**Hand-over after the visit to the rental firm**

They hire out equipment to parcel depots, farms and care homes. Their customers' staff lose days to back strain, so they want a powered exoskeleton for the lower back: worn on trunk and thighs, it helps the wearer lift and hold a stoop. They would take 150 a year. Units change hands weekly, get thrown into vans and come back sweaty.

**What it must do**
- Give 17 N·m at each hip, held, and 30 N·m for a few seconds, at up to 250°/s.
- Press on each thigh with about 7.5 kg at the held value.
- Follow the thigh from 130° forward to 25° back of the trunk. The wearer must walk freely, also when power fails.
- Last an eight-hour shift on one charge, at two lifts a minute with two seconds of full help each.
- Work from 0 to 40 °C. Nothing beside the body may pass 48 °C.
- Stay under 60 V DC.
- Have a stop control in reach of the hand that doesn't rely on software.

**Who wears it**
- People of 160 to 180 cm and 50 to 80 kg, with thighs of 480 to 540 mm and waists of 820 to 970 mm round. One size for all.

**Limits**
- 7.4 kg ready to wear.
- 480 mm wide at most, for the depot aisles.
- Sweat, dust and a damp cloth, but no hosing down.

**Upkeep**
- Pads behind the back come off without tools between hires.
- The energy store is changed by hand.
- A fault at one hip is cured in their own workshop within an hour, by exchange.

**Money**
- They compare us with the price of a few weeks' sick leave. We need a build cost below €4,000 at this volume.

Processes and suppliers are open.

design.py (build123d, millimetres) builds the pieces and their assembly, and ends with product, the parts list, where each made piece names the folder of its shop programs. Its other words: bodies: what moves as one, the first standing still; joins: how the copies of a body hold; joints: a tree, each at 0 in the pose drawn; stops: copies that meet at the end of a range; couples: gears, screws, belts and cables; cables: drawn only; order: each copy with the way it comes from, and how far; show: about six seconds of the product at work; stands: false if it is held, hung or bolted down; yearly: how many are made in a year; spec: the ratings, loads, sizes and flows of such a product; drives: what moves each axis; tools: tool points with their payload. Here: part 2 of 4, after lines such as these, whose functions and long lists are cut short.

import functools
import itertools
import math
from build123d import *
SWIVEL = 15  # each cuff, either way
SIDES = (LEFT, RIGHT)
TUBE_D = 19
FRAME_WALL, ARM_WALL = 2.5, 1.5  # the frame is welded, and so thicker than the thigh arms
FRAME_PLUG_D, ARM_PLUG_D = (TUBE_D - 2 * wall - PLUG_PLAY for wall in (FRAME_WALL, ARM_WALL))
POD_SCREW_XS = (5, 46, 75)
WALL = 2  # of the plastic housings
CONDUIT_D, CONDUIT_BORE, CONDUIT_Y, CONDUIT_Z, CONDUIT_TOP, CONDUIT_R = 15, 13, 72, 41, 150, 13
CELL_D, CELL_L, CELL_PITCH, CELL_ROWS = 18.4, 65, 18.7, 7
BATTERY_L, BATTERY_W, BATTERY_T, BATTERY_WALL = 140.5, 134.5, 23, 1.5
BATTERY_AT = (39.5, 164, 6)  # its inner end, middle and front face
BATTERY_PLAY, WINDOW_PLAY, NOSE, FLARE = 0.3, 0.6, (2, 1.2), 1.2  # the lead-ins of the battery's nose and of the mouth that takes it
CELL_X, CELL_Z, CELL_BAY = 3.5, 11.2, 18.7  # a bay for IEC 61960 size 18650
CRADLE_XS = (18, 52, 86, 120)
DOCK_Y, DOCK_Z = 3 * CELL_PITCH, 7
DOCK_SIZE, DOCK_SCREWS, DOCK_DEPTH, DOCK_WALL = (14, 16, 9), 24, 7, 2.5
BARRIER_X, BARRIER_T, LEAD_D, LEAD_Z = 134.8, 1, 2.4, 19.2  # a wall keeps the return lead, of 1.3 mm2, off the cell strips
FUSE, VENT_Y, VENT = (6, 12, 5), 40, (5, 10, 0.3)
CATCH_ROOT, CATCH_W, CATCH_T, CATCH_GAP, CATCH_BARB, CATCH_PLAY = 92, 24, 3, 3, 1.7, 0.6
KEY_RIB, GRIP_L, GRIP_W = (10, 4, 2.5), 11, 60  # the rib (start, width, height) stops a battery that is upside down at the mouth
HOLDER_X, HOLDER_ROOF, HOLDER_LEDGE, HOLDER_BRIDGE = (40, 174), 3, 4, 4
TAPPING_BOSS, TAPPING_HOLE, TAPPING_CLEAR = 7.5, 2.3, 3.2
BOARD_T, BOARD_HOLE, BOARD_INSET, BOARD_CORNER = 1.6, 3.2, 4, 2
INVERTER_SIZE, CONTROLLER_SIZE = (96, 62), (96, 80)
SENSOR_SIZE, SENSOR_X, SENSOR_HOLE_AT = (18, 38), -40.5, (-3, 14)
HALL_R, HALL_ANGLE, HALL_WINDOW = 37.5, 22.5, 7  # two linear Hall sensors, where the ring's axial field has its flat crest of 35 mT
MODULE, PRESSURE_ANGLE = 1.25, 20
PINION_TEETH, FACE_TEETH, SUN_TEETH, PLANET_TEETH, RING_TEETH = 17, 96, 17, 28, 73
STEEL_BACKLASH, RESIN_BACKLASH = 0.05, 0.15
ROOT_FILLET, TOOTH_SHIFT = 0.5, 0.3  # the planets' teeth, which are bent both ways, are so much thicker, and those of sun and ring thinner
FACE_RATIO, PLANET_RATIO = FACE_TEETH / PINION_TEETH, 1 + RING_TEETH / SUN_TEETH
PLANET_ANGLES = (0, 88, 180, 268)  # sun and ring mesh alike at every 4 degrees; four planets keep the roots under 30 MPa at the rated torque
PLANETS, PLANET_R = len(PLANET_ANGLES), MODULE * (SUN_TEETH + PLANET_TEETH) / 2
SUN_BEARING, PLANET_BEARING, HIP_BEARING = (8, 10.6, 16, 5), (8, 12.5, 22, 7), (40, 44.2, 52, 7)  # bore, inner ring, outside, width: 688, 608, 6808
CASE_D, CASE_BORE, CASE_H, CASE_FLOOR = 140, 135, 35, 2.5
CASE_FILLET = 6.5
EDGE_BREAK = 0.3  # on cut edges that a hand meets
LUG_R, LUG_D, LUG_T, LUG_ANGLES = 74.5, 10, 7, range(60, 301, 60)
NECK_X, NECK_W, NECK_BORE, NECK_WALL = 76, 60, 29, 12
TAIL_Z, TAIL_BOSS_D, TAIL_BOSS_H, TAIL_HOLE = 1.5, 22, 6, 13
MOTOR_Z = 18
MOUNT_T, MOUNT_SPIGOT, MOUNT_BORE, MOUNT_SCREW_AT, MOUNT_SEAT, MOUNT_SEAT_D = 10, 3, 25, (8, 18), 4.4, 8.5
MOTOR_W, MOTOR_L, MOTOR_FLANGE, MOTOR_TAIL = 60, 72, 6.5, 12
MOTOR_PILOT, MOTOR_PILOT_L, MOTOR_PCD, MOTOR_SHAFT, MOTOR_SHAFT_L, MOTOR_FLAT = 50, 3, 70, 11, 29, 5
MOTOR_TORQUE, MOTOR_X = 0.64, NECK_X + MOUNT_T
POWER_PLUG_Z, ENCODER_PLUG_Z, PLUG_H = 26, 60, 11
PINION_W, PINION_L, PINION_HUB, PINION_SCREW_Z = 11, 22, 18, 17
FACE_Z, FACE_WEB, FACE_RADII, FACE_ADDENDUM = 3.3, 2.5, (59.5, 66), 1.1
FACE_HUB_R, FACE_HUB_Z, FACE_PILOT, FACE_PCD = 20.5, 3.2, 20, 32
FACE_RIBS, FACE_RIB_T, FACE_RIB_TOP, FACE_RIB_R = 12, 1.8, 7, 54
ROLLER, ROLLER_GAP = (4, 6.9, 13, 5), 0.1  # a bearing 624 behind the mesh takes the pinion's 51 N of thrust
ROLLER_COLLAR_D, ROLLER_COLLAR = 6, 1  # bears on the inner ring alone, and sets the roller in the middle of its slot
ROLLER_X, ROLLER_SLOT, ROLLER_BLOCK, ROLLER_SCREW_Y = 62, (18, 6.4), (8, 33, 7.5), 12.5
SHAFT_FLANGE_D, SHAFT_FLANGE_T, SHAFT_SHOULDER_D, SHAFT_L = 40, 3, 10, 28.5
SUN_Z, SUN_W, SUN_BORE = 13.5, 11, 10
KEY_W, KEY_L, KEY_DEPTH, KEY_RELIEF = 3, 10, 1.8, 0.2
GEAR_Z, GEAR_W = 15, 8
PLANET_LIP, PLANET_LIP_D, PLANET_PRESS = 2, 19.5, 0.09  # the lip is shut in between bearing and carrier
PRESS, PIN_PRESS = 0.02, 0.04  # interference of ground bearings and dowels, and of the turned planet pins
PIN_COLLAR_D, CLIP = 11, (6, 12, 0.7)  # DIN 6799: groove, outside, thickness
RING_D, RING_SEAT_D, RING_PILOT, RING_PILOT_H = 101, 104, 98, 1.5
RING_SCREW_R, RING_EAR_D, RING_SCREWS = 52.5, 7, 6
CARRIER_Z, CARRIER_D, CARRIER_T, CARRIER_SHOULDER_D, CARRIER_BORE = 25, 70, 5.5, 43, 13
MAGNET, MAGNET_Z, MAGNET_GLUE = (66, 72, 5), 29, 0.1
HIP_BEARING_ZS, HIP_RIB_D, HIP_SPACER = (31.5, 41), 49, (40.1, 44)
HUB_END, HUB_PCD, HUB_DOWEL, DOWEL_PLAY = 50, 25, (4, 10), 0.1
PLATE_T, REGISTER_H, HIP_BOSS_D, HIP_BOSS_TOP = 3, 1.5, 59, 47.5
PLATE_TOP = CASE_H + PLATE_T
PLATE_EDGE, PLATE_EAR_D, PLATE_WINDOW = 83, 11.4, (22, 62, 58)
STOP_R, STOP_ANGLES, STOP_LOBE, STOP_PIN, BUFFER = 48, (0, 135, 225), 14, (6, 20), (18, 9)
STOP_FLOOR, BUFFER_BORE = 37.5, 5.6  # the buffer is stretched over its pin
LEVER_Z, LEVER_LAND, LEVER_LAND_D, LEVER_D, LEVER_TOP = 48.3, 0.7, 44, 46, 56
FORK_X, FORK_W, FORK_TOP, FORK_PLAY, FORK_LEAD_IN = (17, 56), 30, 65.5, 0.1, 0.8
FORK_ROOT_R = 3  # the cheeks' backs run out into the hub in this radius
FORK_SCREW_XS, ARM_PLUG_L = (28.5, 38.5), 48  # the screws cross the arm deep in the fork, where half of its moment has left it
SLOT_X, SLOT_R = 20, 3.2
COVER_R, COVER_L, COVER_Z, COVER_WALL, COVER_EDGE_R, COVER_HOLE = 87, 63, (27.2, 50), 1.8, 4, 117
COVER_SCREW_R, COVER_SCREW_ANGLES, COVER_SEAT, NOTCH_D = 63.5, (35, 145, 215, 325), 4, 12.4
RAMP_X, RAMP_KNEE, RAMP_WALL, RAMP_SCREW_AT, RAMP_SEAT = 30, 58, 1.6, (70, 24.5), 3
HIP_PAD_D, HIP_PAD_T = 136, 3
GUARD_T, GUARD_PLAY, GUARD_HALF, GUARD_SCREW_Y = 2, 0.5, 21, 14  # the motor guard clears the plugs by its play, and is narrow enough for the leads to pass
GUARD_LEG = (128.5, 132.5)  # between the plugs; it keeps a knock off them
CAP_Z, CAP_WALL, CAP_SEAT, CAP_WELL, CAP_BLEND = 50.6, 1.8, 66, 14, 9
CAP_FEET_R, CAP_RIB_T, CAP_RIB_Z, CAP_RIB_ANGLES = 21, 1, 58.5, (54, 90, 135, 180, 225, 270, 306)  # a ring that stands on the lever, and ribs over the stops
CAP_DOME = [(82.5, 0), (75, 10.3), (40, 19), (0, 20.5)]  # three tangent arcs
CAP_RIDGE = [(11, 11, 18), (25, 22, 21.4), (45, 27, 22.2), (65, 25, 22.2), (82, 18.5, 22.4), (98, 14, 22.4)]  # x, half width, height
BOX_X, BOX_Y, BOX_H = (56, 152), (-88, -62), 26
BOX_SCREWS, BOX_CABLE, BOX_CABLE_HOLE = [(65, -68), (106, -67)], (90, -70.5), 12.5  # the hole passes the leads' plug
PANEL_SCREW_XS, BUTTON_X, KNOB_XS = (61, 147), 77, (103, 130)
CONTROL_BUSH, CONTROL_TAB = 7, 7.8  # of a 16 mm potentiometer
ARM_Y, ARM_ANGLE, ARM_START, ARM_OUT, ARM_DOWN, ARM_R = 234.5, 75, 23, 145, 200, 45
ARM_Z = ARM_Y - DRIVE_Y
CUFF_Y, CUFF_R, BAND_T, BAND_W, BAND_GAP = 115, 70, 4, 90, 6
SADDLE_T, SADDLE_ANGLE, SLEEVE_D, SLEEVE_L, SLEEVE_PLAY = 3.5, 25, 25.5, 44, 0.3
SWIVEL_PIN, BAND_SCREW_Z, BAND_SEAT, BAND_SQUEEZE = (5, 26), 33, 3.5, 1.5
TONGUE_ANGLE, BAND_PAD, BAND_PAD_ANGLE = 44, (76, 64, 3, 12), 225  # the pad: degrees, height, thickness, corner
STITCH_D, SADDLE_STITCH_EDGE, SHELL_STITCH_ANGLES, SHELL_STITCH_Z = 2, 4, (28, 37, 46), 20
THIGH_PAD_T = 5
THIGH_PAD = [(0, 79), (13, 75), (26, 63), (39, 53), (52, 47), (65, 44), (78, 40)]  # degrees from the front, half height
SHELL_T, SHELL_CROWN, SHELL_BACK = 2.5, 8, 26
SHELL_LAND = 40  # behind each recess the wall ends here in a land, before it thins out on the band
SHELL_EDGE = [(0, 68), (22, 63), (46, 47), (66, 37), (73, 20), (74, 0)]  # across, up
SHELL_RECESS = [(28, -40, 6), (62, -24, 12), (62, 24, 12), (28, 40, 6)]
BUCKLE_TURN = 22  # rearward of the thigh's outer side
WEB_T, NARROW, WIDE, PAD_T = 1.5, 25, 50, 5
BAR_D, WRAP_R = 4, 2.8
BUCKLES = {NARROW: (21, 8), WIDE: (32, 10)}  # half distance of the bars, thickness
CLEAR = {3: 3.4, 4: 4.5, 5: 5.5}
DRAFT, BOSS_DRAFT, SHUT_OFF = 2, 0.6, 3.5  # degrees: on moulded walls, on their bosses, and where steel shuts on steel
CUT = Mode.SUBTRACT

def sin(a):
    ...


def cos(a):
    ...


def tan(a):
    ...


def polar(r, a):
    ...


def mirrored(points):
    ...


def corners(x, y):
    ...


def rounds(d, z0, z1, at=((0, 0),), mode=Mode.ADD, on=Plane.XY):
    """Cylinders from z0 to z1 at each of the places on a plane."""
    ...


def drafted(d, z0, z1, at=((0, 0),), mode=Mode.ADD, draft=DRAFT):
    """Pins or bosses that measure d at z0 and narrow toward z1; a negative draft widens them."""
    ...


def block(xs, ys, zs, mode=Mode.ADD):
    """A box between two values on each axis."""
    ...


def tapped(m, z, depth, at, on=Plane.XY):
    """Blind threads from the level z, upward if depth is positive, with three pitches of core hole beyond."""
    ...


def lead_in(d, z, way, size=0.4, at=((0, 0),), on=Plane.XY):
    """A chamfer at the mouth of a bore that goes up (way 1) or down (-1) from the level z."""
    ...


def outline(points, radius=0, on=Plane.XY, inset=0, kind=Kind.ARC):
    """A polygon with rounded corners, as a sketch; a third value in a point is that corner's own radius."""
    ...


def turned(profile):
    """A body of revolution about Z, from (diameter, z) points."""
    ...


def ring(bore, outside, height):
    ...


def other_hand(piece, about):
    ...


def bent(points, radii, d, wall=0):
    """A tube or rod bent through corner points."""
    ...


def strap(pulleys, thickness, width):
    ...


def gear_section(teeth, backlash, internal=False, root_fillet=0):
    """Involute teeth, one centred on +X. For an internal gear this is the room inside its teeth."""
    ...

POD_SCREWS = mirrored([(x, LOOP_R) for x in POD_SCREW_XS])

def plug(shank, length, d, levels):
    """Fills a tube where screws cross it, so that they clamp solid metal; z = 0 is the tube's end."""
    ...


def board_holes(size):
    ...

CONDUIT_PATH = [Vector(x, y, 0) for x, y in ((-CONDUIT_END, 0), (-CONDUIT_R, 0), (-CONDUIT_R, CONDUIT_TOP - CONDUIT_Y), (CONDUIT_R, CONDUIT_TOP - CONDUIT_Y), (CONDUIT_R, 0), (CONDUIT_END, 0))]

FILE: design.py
def make_conduit():
    return bent(CONDUIT_PATH, [CONDUIT_R] * 4, CONDUIT_D, (CONDUIT_D - CONDUIT_BORE) / 2)


# The battery's axes: x outward from its inner end, y down the back, z rearward.
CELL_YS = [DOCK_Y - row * CELL_PITCH for row in range(CELL_ROWS)][::-1]
BATTERY_RIM = BATTERY_T - BATTERY_WALL
CELL_ENDS = (CELL_X, CELL_X + 2 * CELL_L)
CELL_BED = CELL_Z - CELL_D / 2 - 0.03  # below a film of glue


def make_battery_tray():
    with BuildPart() as tray:
        with BuildSketch():
            with Locations((BATTERY_L / 2, 0)):
                RectangleRounded(BATTERY_L, BATTERY_W, 2)
        extrude(amount=BATTERY_RIM)
        block((BATTERY_WALL, BATTERY_L - BATTERY_WALL), (BATTERY_WALL - BATTERY_W / 2, BATTERY_W / 2 - BATTERY_WALL), (BATTERY_WALL, BATTERY_RIM), CUT)
        for x in CRADLE_XS:  # cradles
            block((x - 2, x + 2), (CELL_YS[0] + 10 if x < BATTERY_L / 2 else -BATTERY_W / 2 + 1, BATTERY_W / 2 - 1), (BATTERY_WALL, CELL_Z - 4))
        rounds(CELL_BAY, *CELL_ENDS, [(y, CELL_BED + CELL_BAY / 2) for y in CELL_YS], CUT, Plane.YZ)
        block((0, BATTERY_WALL), (-DOCK_Y - DOCK_SIZE[1] / 2 - 0.05, -DOCK_Y + DOCK_SIZE[1] / 2 + 0.05), (DOCK_Z - DOCK_SIZE[2] / 2 - 0.05, DOCK_Z + DOCK_SIZE[2] / 2 + 0.05), CUT)
        first, last = BATTERY_WALL - BATTERY_W / 2, CELL_YS[-1] - FUSE[1] / 2 - 2
        barrier = [(first, BATTERY_WALL), (last, BATTERY_WALL), (last, BATTERY_RIM - 0.2), (CELL_YS[0] + 2, BATTERY_RIM - 0.2), (CELL_YS[0] + 2, LEAD_Z - LEAD_D), (first, LEAD_Z - LEAD_D)]
        extrude(outline(barrier, on=Plane.YZ.offset(BARRIER_X)), BARRIER_T)
        rounds(VENT[0], BATTERY_L - BATTERY_WALL, BATTERY_L, [(VENT_Y, CELL_Z)], CUT, Plane.YZ)  # vents away from the wearer
        extrude(outline([(0, 0), (NOSE[0], 0), (0, NOSE[1])], on=Plane.XZ), BATTERY_W, both=True, mode=CUT)
        tip = BATTERY_L + GRIP_L  # the fingers hook behind this lip while the thumb presses the catch
        extrude(outline([(BATTERY_L, 10, 0), (tip - 3, 10), (tip - 3, 3), (tip, 3), (tip, 13), (BATTERY_L, 15, 0)], 1, Plane.XZ), GRIP_W / 2, both=True)
    return tray.part


def make_battery_lid():
    """Carries the key rib and the sprung catch, whose end is the thumb's tab."""
    with BuildPart() as lid:
        with BuildSketch():
            with Locations((BATTERY_L / 2, 0)):
                RectangleRounded(BATTERY_L, BATTERY_W, 2)
        extrude(amount=BATTERY_WALL)
        for x in CRADLE_XS:  # ribs that keep the cells down and locate the lid
            block((x - 2, x + 2), (BATTERY_WALL + 0.2 - BATTERY_W / 2, BATTERY_W / 2 - BATTERY_WALL - 0.2), (CELL_BED + CELL_BAY - BATTERY_RIM, 0))
        for y, xs in itertools.product(CELL_YS[:-1], ((8, CRADLE_XS[1]), (CRADLE_XS[2], BATTERY_L - 8))):  # stiffeners between the rows; a sense lead passes in the middle
            block(xs, (y + CELL_PITCH / 2 - 0.75, y + CELL_PITCH / 2 + 0.75), (-5, 0))
        extrude(outline([(0, BATTERY_WALL), (NOSE[0], BATTERY_WALL), (0, BATTERY_WALL - NOSE[1])], on=Plane.XZ), BATTERY_W, both=True, mode=CUT)
        start, width, height = KEY_RIB
        block((start, CATCH_ROOT - 8), (-width / 2, width / 2), (BATTERY_WALL, BATTERY_WALL + height))
        under, barb, tip = BATTERY_WALL + CATCH_GAP, HOLDER_X[1] - HOLDER_BRIDGE - CATCH_PLAY - BATTERY_AT[0], BATTERY_L + GRIP_L
        top = under + CATCH_T
        catch = [(CATCH_ROOT - 16, BATTERY_WALL), (CATCH_ROOT, BATTERY_WALL, 0), (CATCH_ROOT, under, 1.4), (tip, under), (tip, top + 1.5), (tip - 3, top + 1.5), (tip - 6, top),
                 (barb, top), (barb, top + CATCH_BARB), (barb - 1, top + CATCH_BARB), (barb - 7, top), (CATCH_ROOT - 4, top)]
        extrude(outline(catch, on=Plane.XZ), CATCH_W / 2, both=True)
    return lid.part


def board(size, holes):
    with BuildPart() as part:
        with BuildSketch():
            RectangleRounded(*size, BOARD_CORNER)
        extrude(amount=BOARD_T)
        rounds(BOARD_HOLE, 0, BOARD_T, holes, CUT)
    return part.part


def make_controller_board():
    return board(CONTROLLER_SIZE, board_holes(CONTROLLER_SIZE))


def make_inverter_board():
    return board(INVERTER_SIZE, board_holes(INVERTER_SIZE))


def make_hip_encoder_board():
    return board(SENSOR_SIZE, mirrored([SENSOR_HOLE_AT]))


# ======================================================================== Hip drive

LUGS = [polar(LUG_R, a) for a in LUG_ANGLES]
RING_EARS = [polar(RING_SCREW_R, 360 * (k + 0.5) / RING_SCREWS) for k in range(RING_SCREWS)]
STOPS = [polar(STOP_R, a) for a in STOP_ANGLES]
COVER_SCREWS = [polar(COVER_SCREW_R, a) for a in COVER_SCREW_ANGLES]
SENSOR_SCREWS = mirrored([(SENSOR_X + SENSOR_HOLE_AT[0], SENSOR_HOLE_AT[1])])
HALLS = [polar(HALL_R, 180 + side * HALL_ANGLE) for side in SIDES]
ROLLER_Z, ROLLER_BLOCK_X = FACE_Z - ROLLER_GAP - ROLLER[2] / 2, ROLLER_X + ROLLER[3] / 2 + ROLLER_COLLAR + ROLLER_BLOCK[0] / 2
ROLLER_SCREWS = mirrored([(ROLLER_BLOCK_X, ROLLER_SCREW_Y)])
RAMP_SCREWS = mirrored([RAMP_SCREW_AT])
GUARD_FOOT, GUARD_SCREWS = MOTOR_Z - MOTOR_W / 2, mirrored([(NECK_X + MOUNT_T / 2, GUARD_SCREW_Y)])
MOUNT_SCREWS = corners(*MOUNT_SCREW_AT)
MOTOR_SCREWS = [polar(MOTOR_PCD / 2, a) for a in range(45, 360, 90)]
HUB_SCREWS = [polar(HUB_PCD / 2, a) for a in range(45, 360, 90)]
HUB_DOWEL_AT = polar(HUB_PCD / 2, 180)
FACE_SCREWS = [polar(FACE_PCD / 2, a) for a in range(45, 360, 90)]
PLANET_PINS = [polar(PLANET_R, a) for a in PLANET_ANGLES]
NECK_PLANE = Plane((NECK_X, 0, MOTOR_Z), x_dir=(0, 0, -1), z_dir=(1, 0, 0))
RAMP_THREAD, RING_THREAD, HUB_THREAD = 6, 9, 11.5
CASE_FIT, REGISTER_D = 0.04, CASE_BORE - 0.12  # play of the spigots; the register between the cases
GEAR_TOP = GEAR_Z + GEAR_W
SUN_SEAT, HIP_SEAT, PLANET_BORE = SUN_BEARING[2] - PRESS / 2, HIP_BEARING[2] - PRESS, PLANET_BEARING[2] - PLANET_PRESS


def blended(sketch, radius):
    """The sketch with its hollow corners rounded for the cutter."""
    with BuildSketch() as result:
        add(sketch)
        offset(amount=radius)
        offset(amount=-radius)
    return result.sketch


def case_section(lugs):
    """The inner case seen along the hip axis."""
    with BuildSketch() as section:
        Circle(CASE_D / 2)
        add(outline([(0, -NECK_W / 2, 0), (NECK_X, -NECK_W / 2), (NECK_X, NECK_W / 2), (0, NECK_W / 2, 0)], 1))
        if lugs:
            with Locations(*LUGS):
                Circle(LUG_D / 2)
    return blended(section.sketch, CASE_FILLET)


def roller_slot():
    with BuildSketch() as slot:
        SlotOverall(*ROLLER_SLOT, rotation=90)
    return slot.sketch


def make_inner_case():
    with BuildPart() as case:
        extrude(case_section(False), CASE_H - LUG_T, dir=(0, 0, 1))
        extrude(Plane.XY.offset(CASE_H - LUG_T) * case_section(True), LUG_T, dir=(0, 0, 1))
        chamfer(case.edges().group_by(Axis.Z)[0] + case.edges().group_by(Axis.Z)[-1], EDGE_BREAK)
        rounds(CASE_BORE, CASE_FLOOR, CASE_H, mode=CUT)
        rounds(TAIL_BOSS_D, CASE_FLOOR, TAIL_BOSS_H)
        rounds(SUN_SEAT, TAIL_Z, TAIL_BOSS_H, mode=CUT)  # bearing 688
        rounds(TAIL_HOLE, 0, TAIL_Z, mode=CUT)
        lead_in(SUN_SEAT, TAIL_BOSS_H, -1)
        lead_in(CASE_BORE, CASE_H, -1)
        rounds(4, CASE_H - LUG_T, CASE_H, LUGS, CUT)
        rounds(NECK_BORE, -NECK_WALL, 0, mode=CUT, on=NECK_PLANE)
        lead_in(NECK_BORE, 0, -1, on=NECK_PLANE)
        rounds(4, -NECK_WALL, 0, MOUNT_SCREWS, CUT, NECK_PLANE)
        tapped(3, 0, RAMP_THREAD, RAMP_SCREWS + ROLLER_SCREWS)
        extrude(Pos(ROLLER_X, 0) * roller_slot(), CASE_FLOOR, mode=CUT)
    return case.part


STUB_ROOT = -ROLLER_BLOCK[0] / 2
STUB_SEAT = STUB_ROOT - ROLLER_COLLAR
STUB_END = STUB_SEAT - ROLLER[3]
STUB_PROFILE = [(ROLLER[0] - 0.8, STUB_END), (ROLLER[0], STUB_END + 0.4), (ROLLER[0], STUB_SEAT), (ROLLER_COLLAR_D, STUB_SEAT), (ROLLER_COLLAR_D, STUB_ROOT)]


def roller_block_section(front=STUB_ROOT):
    back, half = ROLLER_BLOCK[0] / 2, ROLLER_BLOCK[1] / 2
    return outline([(front, -half), (back, -half, 2), (back, half, 2), (front, half)])


ROLLER_HOLES = mirrored([(0, ROLLER_SCREW_Y)])


def make_roller_block():
    """Under the inner case; its stub axle holds the roller behind the face gear's rim, where the pinion presses."""
    height = ROLLER_BLOCK[2]
    with BuildPart() as holder:
        extrude(roller_block_section(), -height)
        rounds(CLEAR[3], -height, 0, ROLLER_HOLES, CUT)
        with Locations(Plane.YZ.location * Pos(0, ROLLER_Z)):
            add(turned([(0, STUB_END), *STUB_PROFILE, (0, STUB_ROOT)]))
    return holder.part


def plate_section():
    """The outer case's plate, with its ears for the frame."""
    first, last = POD_SCREW_XS[0], POD_SCREW_XS[-1]
    edge = [(first - 30, 60), (first, PLATE_EDGE), (last, PLATE_EDGE), (last + 4, 72), (NECK_X - 0.5, NECK_W / 2)]
    with BuildSketch() as section:
        Circle(CASE_D / 2)
        add(outline([*edge, *[(x, -y) for x, y in edge[::-1]]]))
        with Locations(*POD_SCREWS):
            Circle(PLATE_EAR_D / 2)
        with Locations(*LUGS):
            Circle(LUG_D / 2)
    return blended(section.sketch, 3.2)


def ring_seat_section():
    with BuildSketch() as section:
        Circle(RING_SEAT_D / 2)
        with Locations(*RING_EARS):
            Circle(RING_EAR_D / 2)
    return blended(section.sketch, 3.2)


def hip_boss_section():
    with BuildSketch() as section:
        Circle(HIP_BOSS_D / 2)
        for angle, stop in zip(STOP_ANGLES, STOPS):
            SlotCenterPoint(polar(STOP_R - 10, angle), stop, STOP_LOBE)
    return blended(section.sketch, CASE_FILLET)


PLATE_WINDOWS = mirrored([PLATE_WINDOW[1:]])
STOP_PILOT = STOP_PIN[0] - 0.2


def make_outer_case():
    """Carries the ring gear, the hip bearings and the stops; three stop holes serve both hands."""
    low, high = HIP_BEARING_ZS
    with BuildPart() as case:
        extrude(Plane.XY.offset(CASE_H) * plate_section(), PLATE_T, dir=(0, 0, 1))
        rounds(REGISTER_D, CASE_H - REGISTER_H, CASE_H)
        extrude(Plane.XY.offset(GEAR_TOP) * ring_seat_section(), CASE_H - GEAR_TOP, dir=(0, 0, 1))
        rounds(RING_PILOT, GEAR_TOP, CASE_H, mode=CUT)
        lead_in(RING_PILOT, GEAR_TOP, 1)
        rounds(HIP_BOSS_D, low, CASE_H)
        extrude(Plane.XY.offset(PLATE_TOP) * hip_boss_section(), HIP_BOSS_TOP - PLATE_TOP, dir=(0, 0, 1))
        rounds(HIP_RIB_D, low, HIP_BOSS_TOP, mode=CUT)
        rounds(HIP_SEAT, low, low + HIP_BEARING[3], mode=CUT)  # bearings 6808
        rounds(HIP_SEAT, high, HIP_BOSS_TOP, mode=CUT)
        lead_in(HIP_SEAT, low, 1)
        lead_in(HIP_SEAT, HIP_BOSS_TOP, -1)
        rounds(CLEAR[5], CASE_H, PLATE_TOP, POD_SCREWS, CUT)
        rounds(CLEAR[4], CASE_H, PLATE_TOP, LUGS, CUT)
        rounds(PLATE_WINDOW[0], CASE_H, PLATE_TOP, PLATE_WINDOWS, CUT)
        rounds(3, GEAR_TOP, PLATE_TOP, COVER_SCREWS + SENSOR_SCREWS, CUT)
        tapped(3, GEAR_TOP, RING_THREAD, RING_EARS)
        rounds(STOP_PIN[0] - PRESS, STOP_FLOOR, HIP_BOSS_TOP, STOPS, CUT)
        with Locations(*[(x, y, STOP_FLOOR) for x, y in STOPS]):  # the pilot hole runs on below the reamer
            add(turned([(0, 0), (STOP_PILOT, 0), (STOP_PILOT, -0.7), (0, -0.7 - 0.18 * STOP_PILOT)]), mode=CUT)
        lead_in(STOP_PIN[0] - PRESS, HIP_BOSS_TOP, -1, at=STOPS)
        rounds(HALL_WINDOW, CASE_H, PLATE_TOP, HALLS, CUT)
    return case.part


def mount_section():
    with BuildSketch() as section:
        RectangleRounded(MOTOR_W, MOTOR_W, 4)
    return section.sketch


PILOT_FLOOR = MOUNT_T - MOTOR_PILOT_L - 0.2


def make_motor_mount():
    with BuildPart() as mount:
        extrude(mount_section(), MOUNT_T)
        rounds(NECK_BORE - CASE_FIT, -MOUNT_SPIGOT, 0)
        rounds(MOUNT_BORE, -MOUNT_SPIGOT, MOUNT_T, mode=CUT)
        rounds(MOTOR_PILOT + CASE_FIT, PILOT_FLOOR, MOUNT_T, mode=CUT)  # 60 mm servo flange: pilot 50, circle 70
        lead_in(MOTOR_PILOT + CASE_FIT, MOUNT_T, -1)
        rounds(CLEAR[4], 0, MOUNT_T, MOUNT_SCREWS, CUT)
        rounds(MOUNT_SEAT_D, MOUNT_SEAT, MOUNT_T, MOUNT_SCREWS, CUT)
        rounds(4, 0, MOUNT_T, MOTOR_SCREWS, CUT)
        tapped(3, MOTOR_W / 2, -6, [(side * GUARD_SCREW_Y, MOUNT_T / 2) for side in SIDES], Plane.YZ)  # for the motor guard
    return mount.part


def make_motor_stator():
    """The servo motor's case: flange at z = 0, encoder cap at the tail, plugs toward the wearer (+x)."""
    half = MOTOR_W / 2
    with BuildPart() as motor:
        extrude(mount_section(), MOTOR_L)
        with BuildSketch(Plane.XY.offset(MOTOR_FLANGE)):  # room for the screw heads
            with Locations(*corners(half, half)):
                RectangleRounded(21, 21, 4.5)
        extrude(amount=MOTOR_L, mode=CUT)
        rounds(MOTOR_PILOT, -MOTOR_PILOT_L, 0)
        rounds(CLEAR[4], 0, MOTOR_FLANGE, MOTOR_SCREWS, CUT)
        add(turned([(0, MOTOR_L), (52, MOTOR_L), (50, MOTOR_L + 4), (32, MOTOR_L + MOTOR_TAIL), (0, MOTOR_L + MOTOR_TAIL)]))
        block((0, half), (-11, 11), (MOTOR_L, MOTOR_L + MOTOR_TAIL))
        for z, length in ((POWER_PLUG_Z, 26), (ENCODER_PLUG_Z, 20)):
            block((half, half + 3), (-17, 17), (z - length / 2 - 2, z + length / 2 + 2))
            block((half, half + PLUG_H), (-13, 13), (z - length / 2, z + length / 2))
        rounds(MOTOR_SHAFT + 0.1, -MOTOR_PILOT_L, MOTOR_L - 4, mode=CUT)
        rounds(31, 13, 47, mode=CUT)
    return motor.part


def make_motor_rotor():
    with BuildPart() as rotor:
        rounds(MOTOR_SHAFT, -MOTOR_SHAFT_L, MOTOR_L - 4.1)
        rounds(30, 13.1, 46.9)
        block((MOTOR_FLAT, MOTOR_SHAFT), (-5, 5), (PINION_W - MOTOR_SHAFT_L, PINION_L - MOTOR_SHAFT_L), CUT)
    return rotor.part


PINION_BORE = MOTOR_SHAFT + 0.02  # slides on the motor's shaft


def make_pinion():
    with BuildPart() as pinion:
        extrude(gear_section(PINION_TEETH, STEEL_BACKLASH), PINION_W, dir=(0, 0, 1))
        rounds(PINION_HUB, PINION_W, PINION_L)
        rounds(PINION_BORE, 0, PINION_L, mode=CUT)
        lead_in(PINION_BORE, PINION_L, -1)
        rounds(4, 0, PINION_HUB, [(0, PINION_SCREW_Z)], CUT, Plane.YZ)
    return pinion.part


def face_tooth_section(r):
    """A face gear's tooth across its length: the rack that rolls with the pinion at that radius."""
    pitch_r, rolling_r = MODULE * PINION_TEETH / 2, r / FACE_RATIO
    angle = math.acos(pitch_r * cos(PRESSURE_ANGLE) / rolling_r)
    gap = 2 * rolling_r * (math.pi / 2 / PINION_TEETH + tan(PRESSURE_ANGLE) - math.radians(PRESSURE_ANGLE) - math.tan(angle) + angle)
    axis = MOTOR_Z - FACE_Z
    levels = (FACE_WEB - 0.1, axis - pitch_r + FACE_ADDENDUM)
    root, tip = ((2 * math.pi * r / FACE_TEETH - gap - RESIN_BACKLASH) / 2 - (z - axis + rolling_r) * math.tan(angle) for z in levels)
    return outline([(-root, levels[0]), (root, levels[0]), (tip, levels[1]), (-tip, levels[1])], on=Plane.YZ.offset(r))


FACE_HUB_TOP = FACE_HUB_Z + FACE_WEB


def make_face_gear():
    hub, rim = 2 * FACE_HUB_R, 2 * FACE_RADII[1] + 1
    with BuildPart() as tooth:
        loft([face_tooth_section(r) for r in FACE_RADII], ruled=True)
    with BuildPart() as rib:
        section = [(-FACE_RIB_T / 2, FACE_WEB - 0.1), (FACE_RIB_T / 2, FACE_WEB - 0.1), (FACE_RIB_T / 2 - 0.1, FACE_RIB_TOP), (0.1 - FACE_RIB_T / 2, FACE_RIB_TOP)]
        extrude(outline(section, on=Plane.YZ.offset(FACE_HUB_R + 1.4)), FACE_RIB_R - FACE_HUB_R - 1.4)
    with BuildPart() as gear:
        add(turned([
            (hub, 0), (rim, 0), (rim - 0.1, FACE_WEB), (2 * FACE_RIB_R + FACE_RIB_T, FACE_WEB), (2 * FACE_RIB_R + FACE_RIB_T - 0.2, FACE_RIB_TOP), (2 * FACE_RIB_R - FACE_RIB_T + 0.2, FACE_RIB_TOP),
            (2 * FACE_RIB_R - FACE_RIB_T, FACE_WEB), (hub + 4.6, FACE_WEB), (hub + 4.3, FACE_RIB_TOP), (hub + 0.7, FACE_RIB_TOP), (hub + 0.6, FACE_HUB_TOP),
            (FACE_PILOT + 0.1, FACE_HUB_TOP), (FACE_PILOT + 0.1, FACE_HUB_Z), (hub - 0.2, FACE_HUB_Z)]))
        with PolarLocations(0, FACE_RIBS):
            add(rib.part)
        with PolarLocations(0, FACE_TEETH, start_angle=180 / FACE_TEETH):
            add(tooth.part)
        rounds(CLEAR[3], 0, FACE_HUB_TOP, FACE_SCREWS, CUT)
    return gear.part


SHAFT_FLANGE_Z = FACE_Z + FACE_HUB_TOP - TAIL_Z
SHAFT_PROFILE = [
    (SUN_BEARING[0] - 0.8, 0), (SUN_BEARING[0], 0.4), (SUN_BEARING[0], SUN_BEARING[3]), (SHAFT_SHOULDER_D, SUN_BEARING[3]), (SHAFT_SHOULDER_D, SUN_BEARING[3] + 0.5),
    (FACE_PILOT - 0.6, SUN_BEARING[3] + 0.5), (FACE_PILOT, SUN_BEARING[3] + 0.8), (FACE_PILOT, SHAFT_FLANGE_Z), (SHAFT_FLANGE_D, SHAFT_FLANGE_Z),
    (SHAFT_FLANGE_D, SHAFT_FLANGE_Z + SHAFT_FLANGE_T), (SUN_BORE + 4, SHAFT_FLANGE_Z + SHAFT_FLANGE_T), (SUN_BORE + 4, SUN_Z - TAIL_Z),
    (SUN_BORE + PRESS, SUN_Z - TAIL_Z), (SUN_BORE + PRESS, CARRIER_Z - TAIL_Z - 0.3), (SUN_BORE - 0.6, CARRIER_Z - TAIL_Z),
    (SUN_BEARING[0], CARRIER_Z - TAIL_Z), (SUN_BEARING[0], SHAFT_L - 0.4), (SUN_BEARING[0] - 0.8, SHAFT_L)]
KEY_Z = SUN_Z + SUN_W / 2 - TAIL_Z
KEY_FLOOR = SUN_BORE / 2 - KEY_DEPTH


def make_sun_shaft():
    with BuildPart() as shaft:
        add(turned([(0, 0), *SHAFT_PROFILE, (0, SHAFT_L)]))
        rounds(3, SHAFT_FLANGE_Z, SHAFT_FLANGE_Z + SHAFT_FLANGE_T, FACE_SCREWS, CUT)
        with BuildSketch(Plane.YZ.offset(KEY_FLOOR)):  # DIN 6885 keyway
            with Locations((0, KEY_Z)):
                SlotOverall(KEY_L, KEY_W, rotation=90)
        extrude(amount=KEY_W, mode=CUT)
    return shaft.part


def make_sun_gear():
    with BuildPart() as sun:
        extrude(gear_section(SUN_TEETH, STEEL_BACKLASH + TOOTH_SHIFT), SUN_W, dir=(0, 0, 1))
        rounds(SUN_BORE, 0, SUN_W, mode=CUT)
        lead_in(SUN_BORE, 0, 1)
        block((0, KEY_FLOOR + KEY_W + KEY_RELIEF), (-KEY_W / 2, KEY_W / 2), (0, SUN_W), CUT)  # DIN 6885 keyway
    return sun.part


PLANET_SEAT = (GEAR_W + PLANET_BEARING[3]) / 2


def make_planet_gear(bore=PLANET_BORE, draft=0):
    """The seat is moulded smaller and with draft, then bored."""
    with BuildPart() as planet:
        extrude(gear_section(PLANET_TEETH, RESIN_BACKLASH - TOOTH_SHIFT, root_fillet=ROOT_FILLET), GEAR_W, dir=(0, 0, 1))
        rounds(PLANET_BEARING[2] + 5, GEAR_W, PLANET_SEAT + PLANET_LIP)
        add(turned([(0, 0), (bore, 0), (bore - 2 * PLANET_SEAT * tan(draft), PLANET_SEAT), (0, PLANET_SEAT)]), mode=CUT)  # bearing 608
        rounds(PLANET_LIP_D, 0, PLANET_SEAT + PLANET_LIP, mode=CUT)
        lead_in(bore, 0, 1, 0.4 + (PLANET_BORE - bore) / 2)
    return planet.part


PIN_COLLAR = CARRIER_Z - GEAR_Z - PLANET_SEAT
PIN_CLIP_Z = -PIN_COLLAR - PLANET_BEARING[3] - 0.05
PIN_END = PIN_CLIP_Z - CLIP[2] - 1.25
PIN_GROOVE = (PIN_CLIP_Z - CLIP[2] - 0.05, PIN_CLIP_Z + 0.05)
PIN_D = PLANET_BEARING[0]
PIN_PROFILE = [
    (PIN_D - 0.8, PIN_END), (PIN_D, PIN_END + 0.4), (PIN_D, -PIN_COLLAR), (PIN_COLLAR_D, -PIN_COLLAR),
    (PIN_COLLAR_D, 0), (PIN_D + PIN_PRESS, 0), (PIN_D + PIN_PRESS, CARRIER_T - 0.6), (PIN_D - 0.8, CARRIER_T - 0.2)]


def make_planet_pin():
    """z = 0 is the carrier's face."""
    with BuildPart() as pin:
        add(turned([(0, PIN_END), *PIN_PROFILE, (0, PIN_PROFILE[-1][1])]))
        with Locations((0, 0, PIN_GROOVE[0])):
            add(ring(CLIP[0], PIN_COLLAR_D, PIN_GROOVE[1] - PIN_GROOVE[0]), mode=CUT)
    return pin.part


def make_ring_gear():
    pilot, top = RING_PILOT - 0.1, GEAR_W + RING_PILOT_H
    with BuildPart() as gear:
        drafted(RING_D, 0, GEAR_W, draft=BOSS_DRAFT)
        drafted(RING_EAR_D, 0, GEAR_W, RING_EARS, draft=BOSS_DRAFT)
        add(turned([(pilot - 3.2, GEAR_W), (pilot, GEAR_W), (pilot - 0.2, top), (pilot - 2, top)]))
        extrude(gear_section(RING_TEETH, RESIN_BACKLASH + TOOTH_SHIFT, internal=True, root_fillet=ROOT_FILLET), GEAR_W, dir=(0, 0, 1), mode=CUT)
        rounds(CLEAR[3], 0, GEAR_W, RING_EARS, CUT)
    return gear.part


CARRIER_L = HUB_END - CARRIER_Z
CARRIER_SHOULDER = HIP_BEARING_ZS[0] - CARRIER_Z
MAGNET_PILOT, MAGNET_LEDGE = MAGNET[0] - MAGNET_GLUE, MAGNET_Z - CARRIER_Z
CARRIER_PROFILE = [
    (CARRIER_D, 0), (CARRIER_D, MAGNET_LEDGE), (MAGNET_PILOT, MAGNET_LEDGE), (MAGNET_PILOT, CARRIER_T - 0.3), (MAGNET_PILOT - 0.6, CARRIER_T),
    (CARRIER_SHOULDER_D, CARRIER_T), (CARRIER_SHOULDER_D, CARRIER_SHOULDER), (HIP_BEARING[0], CARRIER_SHOULDER), (HIP_BEARING[0], CARRIER_L - 0.5), (HIP_BEARING[0] - 1, CARRIER_L)]
HEAD_SEAT = SUN_BEARING[3] + 0.2  # with the sun shaft's end play
DOWEL_DEPTH, DOWEL_PILOT = 6, HUB_DOWEL[0] - 0.2


def make_carrier():
    """Planet carrier and output hub in one."""
    with BuildPart() as carrier:
        add(turned([(CARRIER_BORE, 0), *CARRIER_PROFILE, (CARRIER_BORE, CARRIER_L)]))
        rounds(SUN_SEAT, 0, HEAD_SEAT, mode=CUT)  # bearing 688
        lead_in(SUN_SEAT, 0, 1)
        rounds(PLANET_BEARING[0], 0, CARRIER_T, PLANET_PINS, CUT)
        tapped(5, CARRIER_L, -HUB_THREAD, HUB_SCREWS)
        rounds(HUB_DOWEL[0] - PRESS, CARRIER_L - DOWEL_DEPTH, CARRIER_L, [HUB_DOWEL_AT], CUT)
        with Locations((*HUB_DOWEL_AT, CARRIER_L - DOWEL_DEPTH)):  # the pilot hole runs on below the reamer
            add(turned([(0, 0), (DOWEL_PILOT, 0), (DOWEL_PILOT, -0.5), (0, -0.5 - 0.3 * DOWEL_PILOT)]), mode=CUT)
    return carrier.part


FORK_FOOT = FORK_X[0] - FORK_ROOT_R


def fork_section():
    return outline([(FORK_FOOT, -FORK_W / 2), (FORK_X[1], -FORK_W / 2, 3), (FORK_X[1], FORK_W / 2, 3), (FORK_FOOT, FORK_W / 2)])


def lever_section():
    with BuildSketch() as section:
        Circle(LEVER_D / 2)
        add(fork_section())
    return blended(section.sketch, CASE_FILLET)


def fork_slot():
    half = (TUBE_D + FORK_PLAY) / 2
    return outline([(SLOT_X, -half), (FORK_X[1] + 10, -half), (FORK_X[1] + 10, half), (SLOT_X, half)], SLOT_R)


def make_lever():
    """Screwed to the hub; its fork holds the thigh arm and meets the stops."""
    top, axis, half, crest = LEVER_TOP - LEVER_Z, ARM_Z - LEVER_Z, (TUBE_D + FORK_PLAY) / 2, FORK_TOP - LEVER_Z
    with BuildPart() as lever:
        extrude(Plane.XY.offset(LEVER_LAND) * lever_section(), top - LEVER_LAND, dir=(0, 0, 1))
        extrude(Plane.XY.offset(top) * fork_section(), FORK_TOP - LEVER_TOP)
        back = [(0, top), (FORK_X[0], top, FORK_ROOT_R), (FORK_X[0], crest), (0, crest)]
        extrude(outline(back, on=Plane.XZ), FORK_W, both=True, mode=CUT)
        rounds(LEVER_LAND_D, 0, LEVER_LAND)
        rounds(HIP_BEARING[0] + CASE_FIT, 0, HUB_END - LEVER_Z, mode=CUT)
        lead_in(HIP_BEARING[0] + CASE_FIT, 0, 1)
        extrude(Plane.XY.offset(axis - TUBE_D / 2) * fork_slot(), TUBE_D, mode=CUT)
        block((FORK_FOOT, SLOT_X + SLOT_R), (-half, half), (top, crest), CUT)
        mouth = [(-half, crest - FORK_LEAD_IN), (half, crest - FORK_LEAD_IN), (half + FORK_LEAD_IN, crest), (-half - FORK_LEAD_IN, crest)]
        extrude(outline(mouth, on=Plane.YZ.offset(FORK_X[0])), FORK_X[1] - FORK_X[0], mode=CUT)
        rounds(CLEAR[5], 0, top, HUB_SCREWS, CUT)
        rounds(HUB_DOWEL[0] + DOWEL_PLAY, 0, top, [HUB_DOWEL_AT], CUT)
        rounds(5, 0, top, mode=CUT)
        holes = [(x, axis) for x in FORK_SCREW_XS]
        rounds(CLEAR[4], 0, FORK_W / 2, holes, CUT, Plane.XZ)
        rounds(4, -FORK_W / 2, 0, holes, CUT, Plane.XZ)
    return lever.part


def make_stop_buffer():
    return ring(BUFFER_BORE, *BUFFER)


def cover_body(inset):
    with BuildPart() as body:
        with BuildSketch(Plane.XY.offset(-1 - inset)):
            with Locations((COVER_L / 2, 0)):
                SlotCenterToCenter(COVER_L, 2 * (COVER_R - inset + (COVER_Z[0] + 1 + inset) * tan(DRAFT)))
        extrude(amount=COVER_Z[1] + 1, taper=DRAFT)
        fillet(body.faces().sort_by(Axis.Z)[-1].edges(), COVER_EDGE_R - inset)
    return body.part


def scallops(wall, low):
    """The way down to each pod screw, open to the side; with a wall, what lies round it."""
    high = COVER_Z[1] + 1
    with BuildPart() as part:
        for x, y in POD_SCREWS:
            for z in (low, high):
                with BuildSketch(Plane.XY.offset(z)):
                    SlotCenterPoint((x, 1.1 * y), (x, y), NOTCH_D + 2 * (wall + (z - CASE_H) * tan(SHUT_OFF)))
            loft()
    return part.part


def cover_underside():
    """The skirt ends over the tube, and drops as two gussets beside the motor."""
    half, low, far = MOTOR_W / 2 + 0.5, COVER_Z[0], 2 * COVER_R
    flare = COVER_Z[1] * tan(SHUT_OFF)
    edge = [(far, -40), (far, low), (68, low), (half + 8, 0), (half + flare, 0), (half, COVER_Z[1] - COVER_WALL)]
    with BuildPart() as under:
        extrude(outline([*edge, *[(-y, z) for y, z in edge[::-1]]], on=Plane.YZ.offset(COVER_L)), far)
        block((-far, COVER_L), (-far, far), (-40, low))
    return under.part


@functools.cache
def cover_skin():
    with BuildPart() as skin:
        add(cover_body(0))
        add(scallops(0, COVER_Z[0] - 1), mode=CUT)
        drafted(6.4, PLATE_TOP + COVER_SEAT, COVER_Z[1], COVER_SCREWS, CUT, -DRAFT)
    return skin.part

@functools.cache
def make_left_pod_cover():
    with BuildPart() as room:
        add(cover_body(COVER_WALL))
        add(scallops(COVER_WALL, PLATE_TOP + 0.5), mode=CUT)
        drafted(9, PLATE_TOP, COVER_Z[1], COVER_SCREWS, CUT, -DRAFT)
        roots = room.edges().filter_by_position(Axis.Z, COVER_Z[1] - 2 * COVER_WALL, COVER_Z[1]).filter_by(GeomType.CIRCLE)
        fillet([e for e in roots if NOTCH_D / 4 < e.radius < NOTCH_D], COVER_WALL / 2)  # of the scallops and bosses
    with BuildPart() as cover:
        add(cover_skin())
        add([room.part, cover_underside()], mode=CUT)
        rounds(COVER_HOLE, 0, COVER_Z[1], mode=CUT)
        rounds(CLEAR[3], PLATE_TOP, COVER_Z[1], COVER_SCREWS, CUT)
    return cover.part


def make_right_pod_cover():
    with BuildPart() as cover:
        add(make_left_pod_cover())
        rounds(TAPPING_CLEAR, PLATE_TOP, COVER_Z[1], BOX_SCREWS, CUT)
        rounds(BOX_CABLE_HOLE, PLATE_TOP, COVER_Z[1], [BOX_CABLE], CUT)
    return cover.part


def make_mount_cover():
    """A ramp from the case's inner face up to the motor mount; it shuts the roller in."""
    end, rise = NECK_X - 0.2, MOTOR_W / 2 - MOTOR_Z
    with BuildPart() as cover:
        extrude(outline([(RAMP_X, 0), (RAMP_X, -HIP_PAD_T), (RAMP_KNEE, -rise, 10), (end, -rise), (end, 0)], on=Plane.XZ), NECK_W / 2, both=True)
        extrude(outline([(RAMP_X + 4, 0), (RAMP_X + 4, -HIP_PAD_T + 1), (RAMP_KNEE, RAMP_WALL - rise), (end - RAMP_WALL, RAMP_WALL - rise), (end - RAMP_WALL, 0)], on=Plane.XZ), NECK_W / 2 - WALL, both=True, mode=CUT)
        rounds(9.6, 1 - rise, 0, RAMP_SCREWS)
        rounds(CLEAR[3], -rise, 0, RAMP_SCREWS, CUT)
        rounds(6.4, -rise, -RAMP_SEAT, RAMP_SCREWS, CUT)
    return cover.part


def make_motor_guard():
    """Keeps the body off the motor; air and leads pass at its open edges."""
    inner, end = GUARD_FOOT - PLUG_H - GUARD_PLAY, MOTOR_X + MOTOR_L + MOTOR_TAIL
    outer = inner - GUARD_T
    plan = [(NECK_X, GUARD_HALF), (end - 14, GUARD_HALF), (end, 9)]
    room = [(MOTOR_X, GUARD_FOOT + 1), (MOTOR_X, GUARD_FOOT - 6.5), (MOTOR_X + 9, inner), (end + 1, inner), (end + 1, GUARD_FOOT + 1)]
    ramp = [(NECK_X - 18, GUARD_FOOT + 5.5), (MOTOR_X + 8, outer), (NECK_X - 18, outer - 1)]
    with BuildPart() as guard:
        extrude(outline([*plan, *[(x, -y) for x, y in plan[::-1]]], 4, Plane.XY.offset(outer)), GUARD_FOOT - outer)
        fillet(guard.faces().sort_by(Axis.Z)[0].edges(), 1.5)
        for section in (room, ramp):
            extrude(outline(section, on=Plane.XZ), 2 * GUARD_HALF, both=True, mode=CUT)
        block(GUARD_LEG, (-12, 12), (outer, GUARD_FOOT - 0.2))
        rounds(CLEAR[3], GUARD_FOOT - RAMP_SEAT, GUARD_FOOT, GUARD_SCREWS, CUT)
        rounds(6.4, outer, GUARD_FOOT - RAMP_SEAT, GUARD_SCREWS, CUT)
    return guard.part


def hip_pad_section():
    with BuildSketch() as section:
        Circle(HIP_PAD_D / 2)
        add(outline([(RAMP_X - 0.5, -NECK_W / 2 - 0.5), (NECK_X, -NECK_W / 2 - 0.5), (NECK_X, NECK_W / 2 + 0.5), (RAMP_X - 0.5, NECK_W / 2 + 0.5)], 1), mode=CUT)
    return section.sketch


def make_hip_pad():
    with BuildPart() as pad:
        extrude(hip_pad_section(), HIP_PAD_T)
    return pad.part


def ridge_section(x, half, height, floor):
    """The cap's ridge across the arm: round on top, flaring toward its foot."""
    crest = [(1, 0), (0.94, 0.4), (0.74, 0.72), (0.4, 0.93), (0, 1)]
    points = [(side * half * u, height * v) for side, half_crest in ((1, crest), (-1, crest[-2::-1])) for u, v in half_crest]
    feet = [(side * (half - floor * tan(DRAFT)), floor) for side in (1, -1)]
    with BuildSketch(Plane.YZ.offset(x)) as section:
        with BuildLine():
            Spline(feet[0], *points, feet[1])
            Line(*feet)
        make_face()
    return section.sketch


def cap_body(inset):
    """Dome and ridge, blended into each other, or with an inset the room inside them; both run on under the rim."""
    floor = -4
    with BuildPart() as body:
        with BuildSketch(Plane.XZ.rotated((0, 0, 180))):
            with BuildLine():
                dome = [(r * (1 - inset / CAP_DOME[0][0]), z * (1 - inset / CAP_DOME[-1][1])) for r, z in CAP_DOME]
                way = (1, 0)
                for start, end in itertools.pairwise(dome[::-1]):
                    way = TangentArc(start, end, tangent=way) % 1
                Polyline(dome[0], (dome[0][0], 2 * floor), (0, 2 * floor), dome[-1])
            make_face()
            seat, well = CAP_SEAT - CAP_Z - inset, CAP_WELL / 2 + inset
            add(outline([(-1, seat), (well, seat), (well + 10 * tan(DRAFT), seat + 10), (-1, seat + 10)]), mode=CUT)  # the screw's well
        revolve(axis=Axis.Z)
        loft([ridge_section(x, half - inset, height - inset, floor) for x, half, height in CAP_RIDGE])
        if not inset:
            fillet([e for e in body.edges().filter_by(GeomType.BSPLINE) if (e @ 0.5).Z > floor + 0.5 and (e @ 0.5).X < CAP_DOME[0][0] + 1], CAP_BLEND)
        split(bisect_by=Plane.XY.offset(-1 - inset / 2))
    return body.part


def cap_skin():
    with BuildPart() as skin:
        add(cap_body(0))
        end, lean = CAP_RIDGE[-1][0] - 0.5, 30 * tan(2 * DRAFT)
        extrude(outline([(end + lean, -30), (end + 10, -30), (end + 10, 30), (end - lean, 30)], on=Plane.XZ), 30, both=True, mode=CUT)
    return skin.part


def make_hip_cap():
    """The dome over the lever; its ridge covers the thigh arm."""
    seat, foot, low, top = CAP_SEAT - CAP_Z, LEVER_TOP - CAP_Z, CAP_RIB_Z - CAP_Z, CAP_DOME[-1][1]

    def blade(middle, bottom):
        thin, thick = CAP_RIB_T / 2, CAP_RIB_T / 2 + (top - bottom) * tan(BOSS_DRAFT)
        return [(middle - thin, bottom), (middle + thin, bottom), (middle + thick, top), (middle - thick, top)]

    with BuildPart() as rib:
        extrude(outline(blade(0, low), on=Plane.YZ.offset(CAP_FEET_R)), CAP_DOME[0][0] - CAP_FEET_R)
    with BuildPart() as ribs:
        revolve(outline(blade(CAP_FEET_R, foot), on=Plane.XZ), Axis.Z)
        fork = FORK_X[0] - 3
        extrude(outline([(fork, foot), (LEVER_D, foot), (LEVER_D, top), (fork + (top - foot) * tan(DRAFT), top)], on=Plane.XZ), LEVER_D, both=True, mode=CUT)
        with Locations(*[Rot(0, 0, angle) for angle in CAP_RIB_ANGLES]):
            add(rib.part)
    with BuildPart() as room:
        add(cap_body(CAP_WALL))
        drafted(11, foot, seat, mode=CUT, draft=-DRAFT)
        add(ribs.part, mode=CUT)
    with BuildPart() as cap:
        add(cap_skin())
        split(bisect_by=Plane.XY)
        add(room.part, mode=CUT)
        drafted(CLEAR[5], seat, foot, mode=CUT, draft=-BOSS_DRAFT)
    return cap.part


def make_control_box():
    """In the drive's axes, standing on the right cover; its open side takes the panel."""
    with BuildPart() as box:
        side = Plane.XZ.offset(-BOX_Y[1])
        shape = [(BOX_X[0], 0), (BOX_X[1], 0), (BOX_X[1], BOX_H), (BOX_X[0], BOX_H)]
        extrude(outline([(*p, 9 if p[1] else 3) for p in shape], on=side), BOX_Y[1] - BOX_Y[0])
        fillet(box.faces().sort_by(Axis.Y)[-1].edges(), 2.5)
        extrude(outline([(*p, 9 if p[1] else 3) for p in shape], on=side.offset(WALL), inset=WALL), BOX_Y[1] - BOX_Y[0], mode=CUT)
        rounds(TAPPING_BOSS, 1, 10, BOX_SCREWS)
        rounds(TAPPING_HOLE, 0, 9, BOX_SCREWS, CUT)
        rounds(BOX_CABLE_HOLE, 0, WALL, [BOX_CABLE], CUT)
        posts = [(x, BOX_H / 2) for x in PANEL_SCREW_XS]
        rounds(TAPPING_BOSS, -BOX_Y[0] - 11, -BOX_Y[0], posts, on=Plane.XZ)
        rounds(TAPPING_HOLE, -BOX_Y[0] - 9, -BOX_Y[0], posts, CUT, Plane.XZ)
    return box.part


def make_control_panel():
    with BuildPart() as panel:
        extrude(outline([(BOX_X[0], 0, 3), (BOX_X[1], 0, 3), (BOX_X[1], BOX_H, 9), (BOX_X[0], BOX_H, 9)]), WALL)
        for d, xs in ((TAPPING_CLEAR, PANEL_SCREW_XS), (12.2, [BUTTON_X]), (7.3, KNOB_XS)):
            rounds(d, 0, WALL, [(x, BOX_H / 2) for x in xs], CUT)
        rounds(3, 0, WALL, [(x, BOX_H / 2 + CONTROL_TAB) for x in KNOB_XS], CUT)
    return panel.part


# ======================================================================== Thigh arm and cuff

ARM_WAY = Vector(sin(ARM_ANGLE), 0, -cos(ARM_ANGLE))
ARM_ELBOW = ARM_WAY * ARM_OUT
ARM_TIP = ARM_ELBOW + Vector(-cos(ARM_ANGLE), 0, -sin(ARM_ANGLE)) * ARM_DOWN
ARM_PATH = [p + Vector(0, y, 0) for p, y in ((ARM_WAY * ARM_START, ARM_Y), (ARM_ELBOW, ARM_Y), (ARM_TIP, ARM_Y), (ARM_TIP, CUFF_Y - SLEEVE_L / 2 - 2))]
ARM_HOLE_PLANE = Plane((0, ARM_Y, 0), x_dir=ARM_WAY, z_dir=ARM_TIP - ARM_ELBOW)
BAND_R = CUFF_R + BAND_T


def make_right_thigh_arm():
    with BuildPart() as arm:
        add(bent(ARM_PATH, [ARM_R, ARM_R], TUBE_D, ARM_WALL))
        rounds(CLEAR[4], -TUBE_D, TUBE_D, [(x, 0) for x in FORK_SCREW_XS], CUT, ARM_HOLE_PLANE)
        rounds(SWIVEL_PIN[0] - PRESS, ARM_TIP.Z - TUBE_D, ARM_TIP.Z + TUBE_D, [(ARM_TIP.X, CUFF_Y)], CUT)
    return arm.part


def make_left_thigh_arm():
    return other_hand(make_right_thigh_arm(), Plane.XZ)


ARM_PLUG_HOLES = [ARM_START - x for x in FORK_SCREW_XS]


def make_arm_plug():
    """Runs on past the fork's mouth, and shares the arm's moment at the screws."""
    return plug(ARM_PLUG_D, ARM_PLUG_L, CLEAR[4], ARM_PLUG_HOLES)


def make_thigh_saddle():
    """Lies behind the thigh and rocks on the arm's end, as far as its slots let the pin go."""
    half = (BAND_R + SADDLE_T) * sin(SADDLE_ANGLE)
    pin = SWIVEL_PIN[0]
    with BuildPart() as saddle:
        rounds(2 * (BAND_R + SADDLE_T), -BAND_W / 2, BAND_W / 2)
        extrude(outline([(-half, -BAND_W / 2), (half, -BAND_W / 2), (half, BAND_W / 2), (-half, BAND_W / 2)], 14, Plane.YZ), BAND_R + 10, mode=Mode.INTERSECT)
        rounds(SLEEVE_D, -SLEEVE_L / 2, SLEEVE_L / 2, [(ARM_TIP.X, 0)], on=Plane.XZ)
        for y in (-SLEEVE_L / 2, SLEEVE_L / 2 - 5):  # gussets
            extrude(outline([(BAND_R - 3, -30), (ARM_TIP.X, -SLEEVE_D / 2 + 1), (ARM_TIP.X, SLEEVE_D / 2 - 1), (BAND_R - 3, 30)], on=Plane.XZ.offset(y)), 5)
        block((BAND_R - 5, ARM_TIP.X - 6), (-SLEEVE_L / 2, SLEEVE_L / 2), (-9, 9))
        rounds(13, BAND_R - 2, BAND_R + BAND_SEAT, [(0, BAND_SCREW_Z)], on=Plane.YZ)
        rounds(2 * BAND_R, -BAND_W, BAND_W, mode=CUT)
        rounds(CLEAR[5], BAND_R - 2, BAND_R + BAND_SEAT, [(0, BAND_SCREW_Z)], CUT, Plane.YZ)
        across, up = half - SADDLE_STITCH_EDGE, BAND_W / 2 - SADDLE_STITCH_EDGE
        stitches = [*mirrored([(y, up) for y in (-19, -9, 9, 19)]), *[(side * across, z) for side in SIDES for z in range(-30, 31, 10)]]
        rounds(STITCH_D, 0, BAND_R + SADDLE_T, stitches, CUT, Plane.YZ)
        rounds(TUBE_D + SLEEVE_PLAY, -SLEEVE_L / 2, SLEEVE_L / 2, [(ARM_TIP.X, 0)], CUT, Plane.XZ)
        with Locations(*[Pos(ARM_TIP.X, 0, 0) * Rot(0, angle, 0) for angle in (-SWIVEL, 0, SWIVEL)]):
            Box(pin + 0.04, pin + 0.3, SWIVEL_PIN[1] + 2, mode=CUT)
    return saddle.part


def strap_end(pulley, angle, lead=4):
    """The end of a strap, a little along the tangent from a place on a pulley; a positive lead goes anticlockwise."""
    x, y, r = pulley
    end = Vector(x, y) + Vector(polar(abs(r), angle)) + Vector(polar(lead, angle + 90))
    return end.X, end.Y, 0


# The band goes once round from its buckle at +X; a tongue lies inside its other end, and keeps the buckle off the leg as the cuff is let out.
BAND_TURN, TONGUE = (0, 0, CUFF_R + BAND_T / 2), (0, 0, CUFF_R - BAND_T / 2 - 0.1)
BAND_PATH = [strap_end(TONGUE, -TONGUE_ANGLE, -1), TONGUE, (*polar(BAND_TURN[2] - 20 + 0.05, 22), 20), BAND_TURN, strap_end(BAND_TURN, -BAND_GAP)]
BAND_HOLE_ANGLE = 270 + BUCKLE_TURN


def make_thigh_band():
    """Turned over for the left leg, so it has a screw hole near each edge."""
    with BuildPart() as band:
        add(strap(BAND_PATH, BAND_T, BAND_W))
        rounds(CLEAR[5], CUFF_R - 2, BAND_R + 1, mirrored([(0, BAND_SCREW_Z)]), CUT, Plane.YZ.rotated((0, 0, BAND_HOLE_ANGLE)))
    return band.part


def make_band_pad():
    """A foam patch on the band, between the legs."""
    angle, height, thickness, corner = BAND_PAD
    with BuildPart() as pad:
        section = [(BAND_R, -height / 2), (BAND_R + thickness, -height / 2), (BAND_R + thickness, height / 2), (BAND_R, height / 2)]
        revolve(outline(section, on=Plane.XZ), Axis.Z, angle)
        fillet([e for e in pad.edges() if abs(e.length - thickness) < 0.01], corner)
    return pad.part


THIGH_PAD_ROWS = [(-a, h) for a, h in THIGH_PAD[:0:-1]] + THIGH_PAD


def make_thigh_pad():
    """Foam inside the band, on the front of the thigh (+X)."""
    inner = CUFF_R - THIGH_PAD_T
    with BuildPart() as pad:
        loft([outline([(inner, -h), (CUFF_R, -h), (CUFF_R, h), (inner, h)], on=Plane.XZ.rotated((0, 0, angle))) for angle, h in THIGH_PAD_ROWS])
    return pad.part


def shell_barrel(inset):
    half = SHELL_EDGE[0][1] + 1
    with BuildPart() as barrel:
        with BuildSketch(Plane.XZ):
            with BuildLine():
                r = BAND_R + SHELL_T - inset
                ThreePointArc((r, -half), (r + SHELL_CROWN, 0), (r, half))
                Polyline((r, half), (0, half), (0, -half), (r, -half))
            make_face()
        revolve(axis=Axis.Z)
    return barrel.part


def shell_body(inset):
    """The shell's skin, with a recess on each flank; or with an inset the room behind it."""
    quarter = SHELL_EDGE[:-1]
    edge = [*quarter, *[(y, -z) for y, z in SHELL_EDGE[::-1]], *[(-y, -z) for y, z in SHELL_EDGE[1:]], *[(-y, z) for y, z in quarter[:0:-1]]]
    levels = [(-SHELL_BACK + 1 + inset, 0), (-BAND_R - 2 * SHELL_CROWN, (BAND_R + 2 * SHELL_CROWN - SHELL_BACK) * tan(DRAFT))]
    with BuildPart() as recesses:
        for side in SIDES:
            loft([outline([(side * y, z, r) for y, z, r in SHELL_RECESS], on=Plane.YZ.offset(x), inset=-inset - flare) for x, flare in levels])
        rounds(2 * (BAND_R + SHELL_T - 1.2 * inset), -BAND_W, BAND_W, mode=CUT)
        split(bisect_by=Plane.YZ.offset(-SHELL_LAND), keep=Keep.BOTTOM)
    with BuildPart() as body:
        for x, flare in levels:
            with BuildSketch(Plane.YZ.offset(x)):
                with BuildLine():
                    Spline(*[(y * (1 - (inset + flare) / SHELL_EDGE[-1][0]), z * (1 - (inset + flare) / SHELL_EDGE[0][1])) for y, z in edge], periodic=True)
                make_face()
        loft()
        add(shell_barrel(inset), mode=Mode.INTERSECT)
        add(recesses.part, mode=CUT)
    return body.part


def shell_underside():
    """The band that the shell lies on, and all behind its flanks."""
    with BuildPart() as under:
        rounds(2 * BAND_R, -2 * BAND_W, 2 * BAND_W)
        block((-SHELL_BACK, 2 * BAND_R), (-2 * BAND_R, 2 * BAND_R), (-2 * BAND_W, 2 * BAND_W))
    return under.part


def moulded_shell():
    with BuildPart() as shell:
        add(shell_body(0))
        add(shell_underside(), mode=CUT)
        add(shell_body(SHELL_T), mode=CUT)
    return shell.part


SHELL_STITCHES = [(180 + side * angle, way * SHELL_STITCH_Z) for side in SIDES for angle in SHELL_STITCH_ANGLES for way in SIDES]


def make_thigh_shell():
    """Spreads the push over the front of the thigh (-X); it is sewn to the band through the floors of its recesses."""
    with BuildPart() as shell:
        add(moulded_shell())
        for angle, z in SHELL_STITCHES:
            rounds(STITCH_D, BAND_R - 1, BAND_R + SHELL_T + 1, [(0, z)], CUT, Plane.YZ.rotated((0, 0, angle)))
    return shell.part


# ======================================================================== Harness
# Each strap is drawn on edge, over pulleys (x, y, radius); its width lies along z.

THIGH_BUCKLE_R = BAND_R + BUCKLES[NARROW][1] / 2 + 0.3
ON_BAND, THIGH_BAR = (0, 0, -BAND_R - WEB_T / 2), (THIGH_BUCKLE_R, BUCKLES[NARROW][0], WRAP_R)
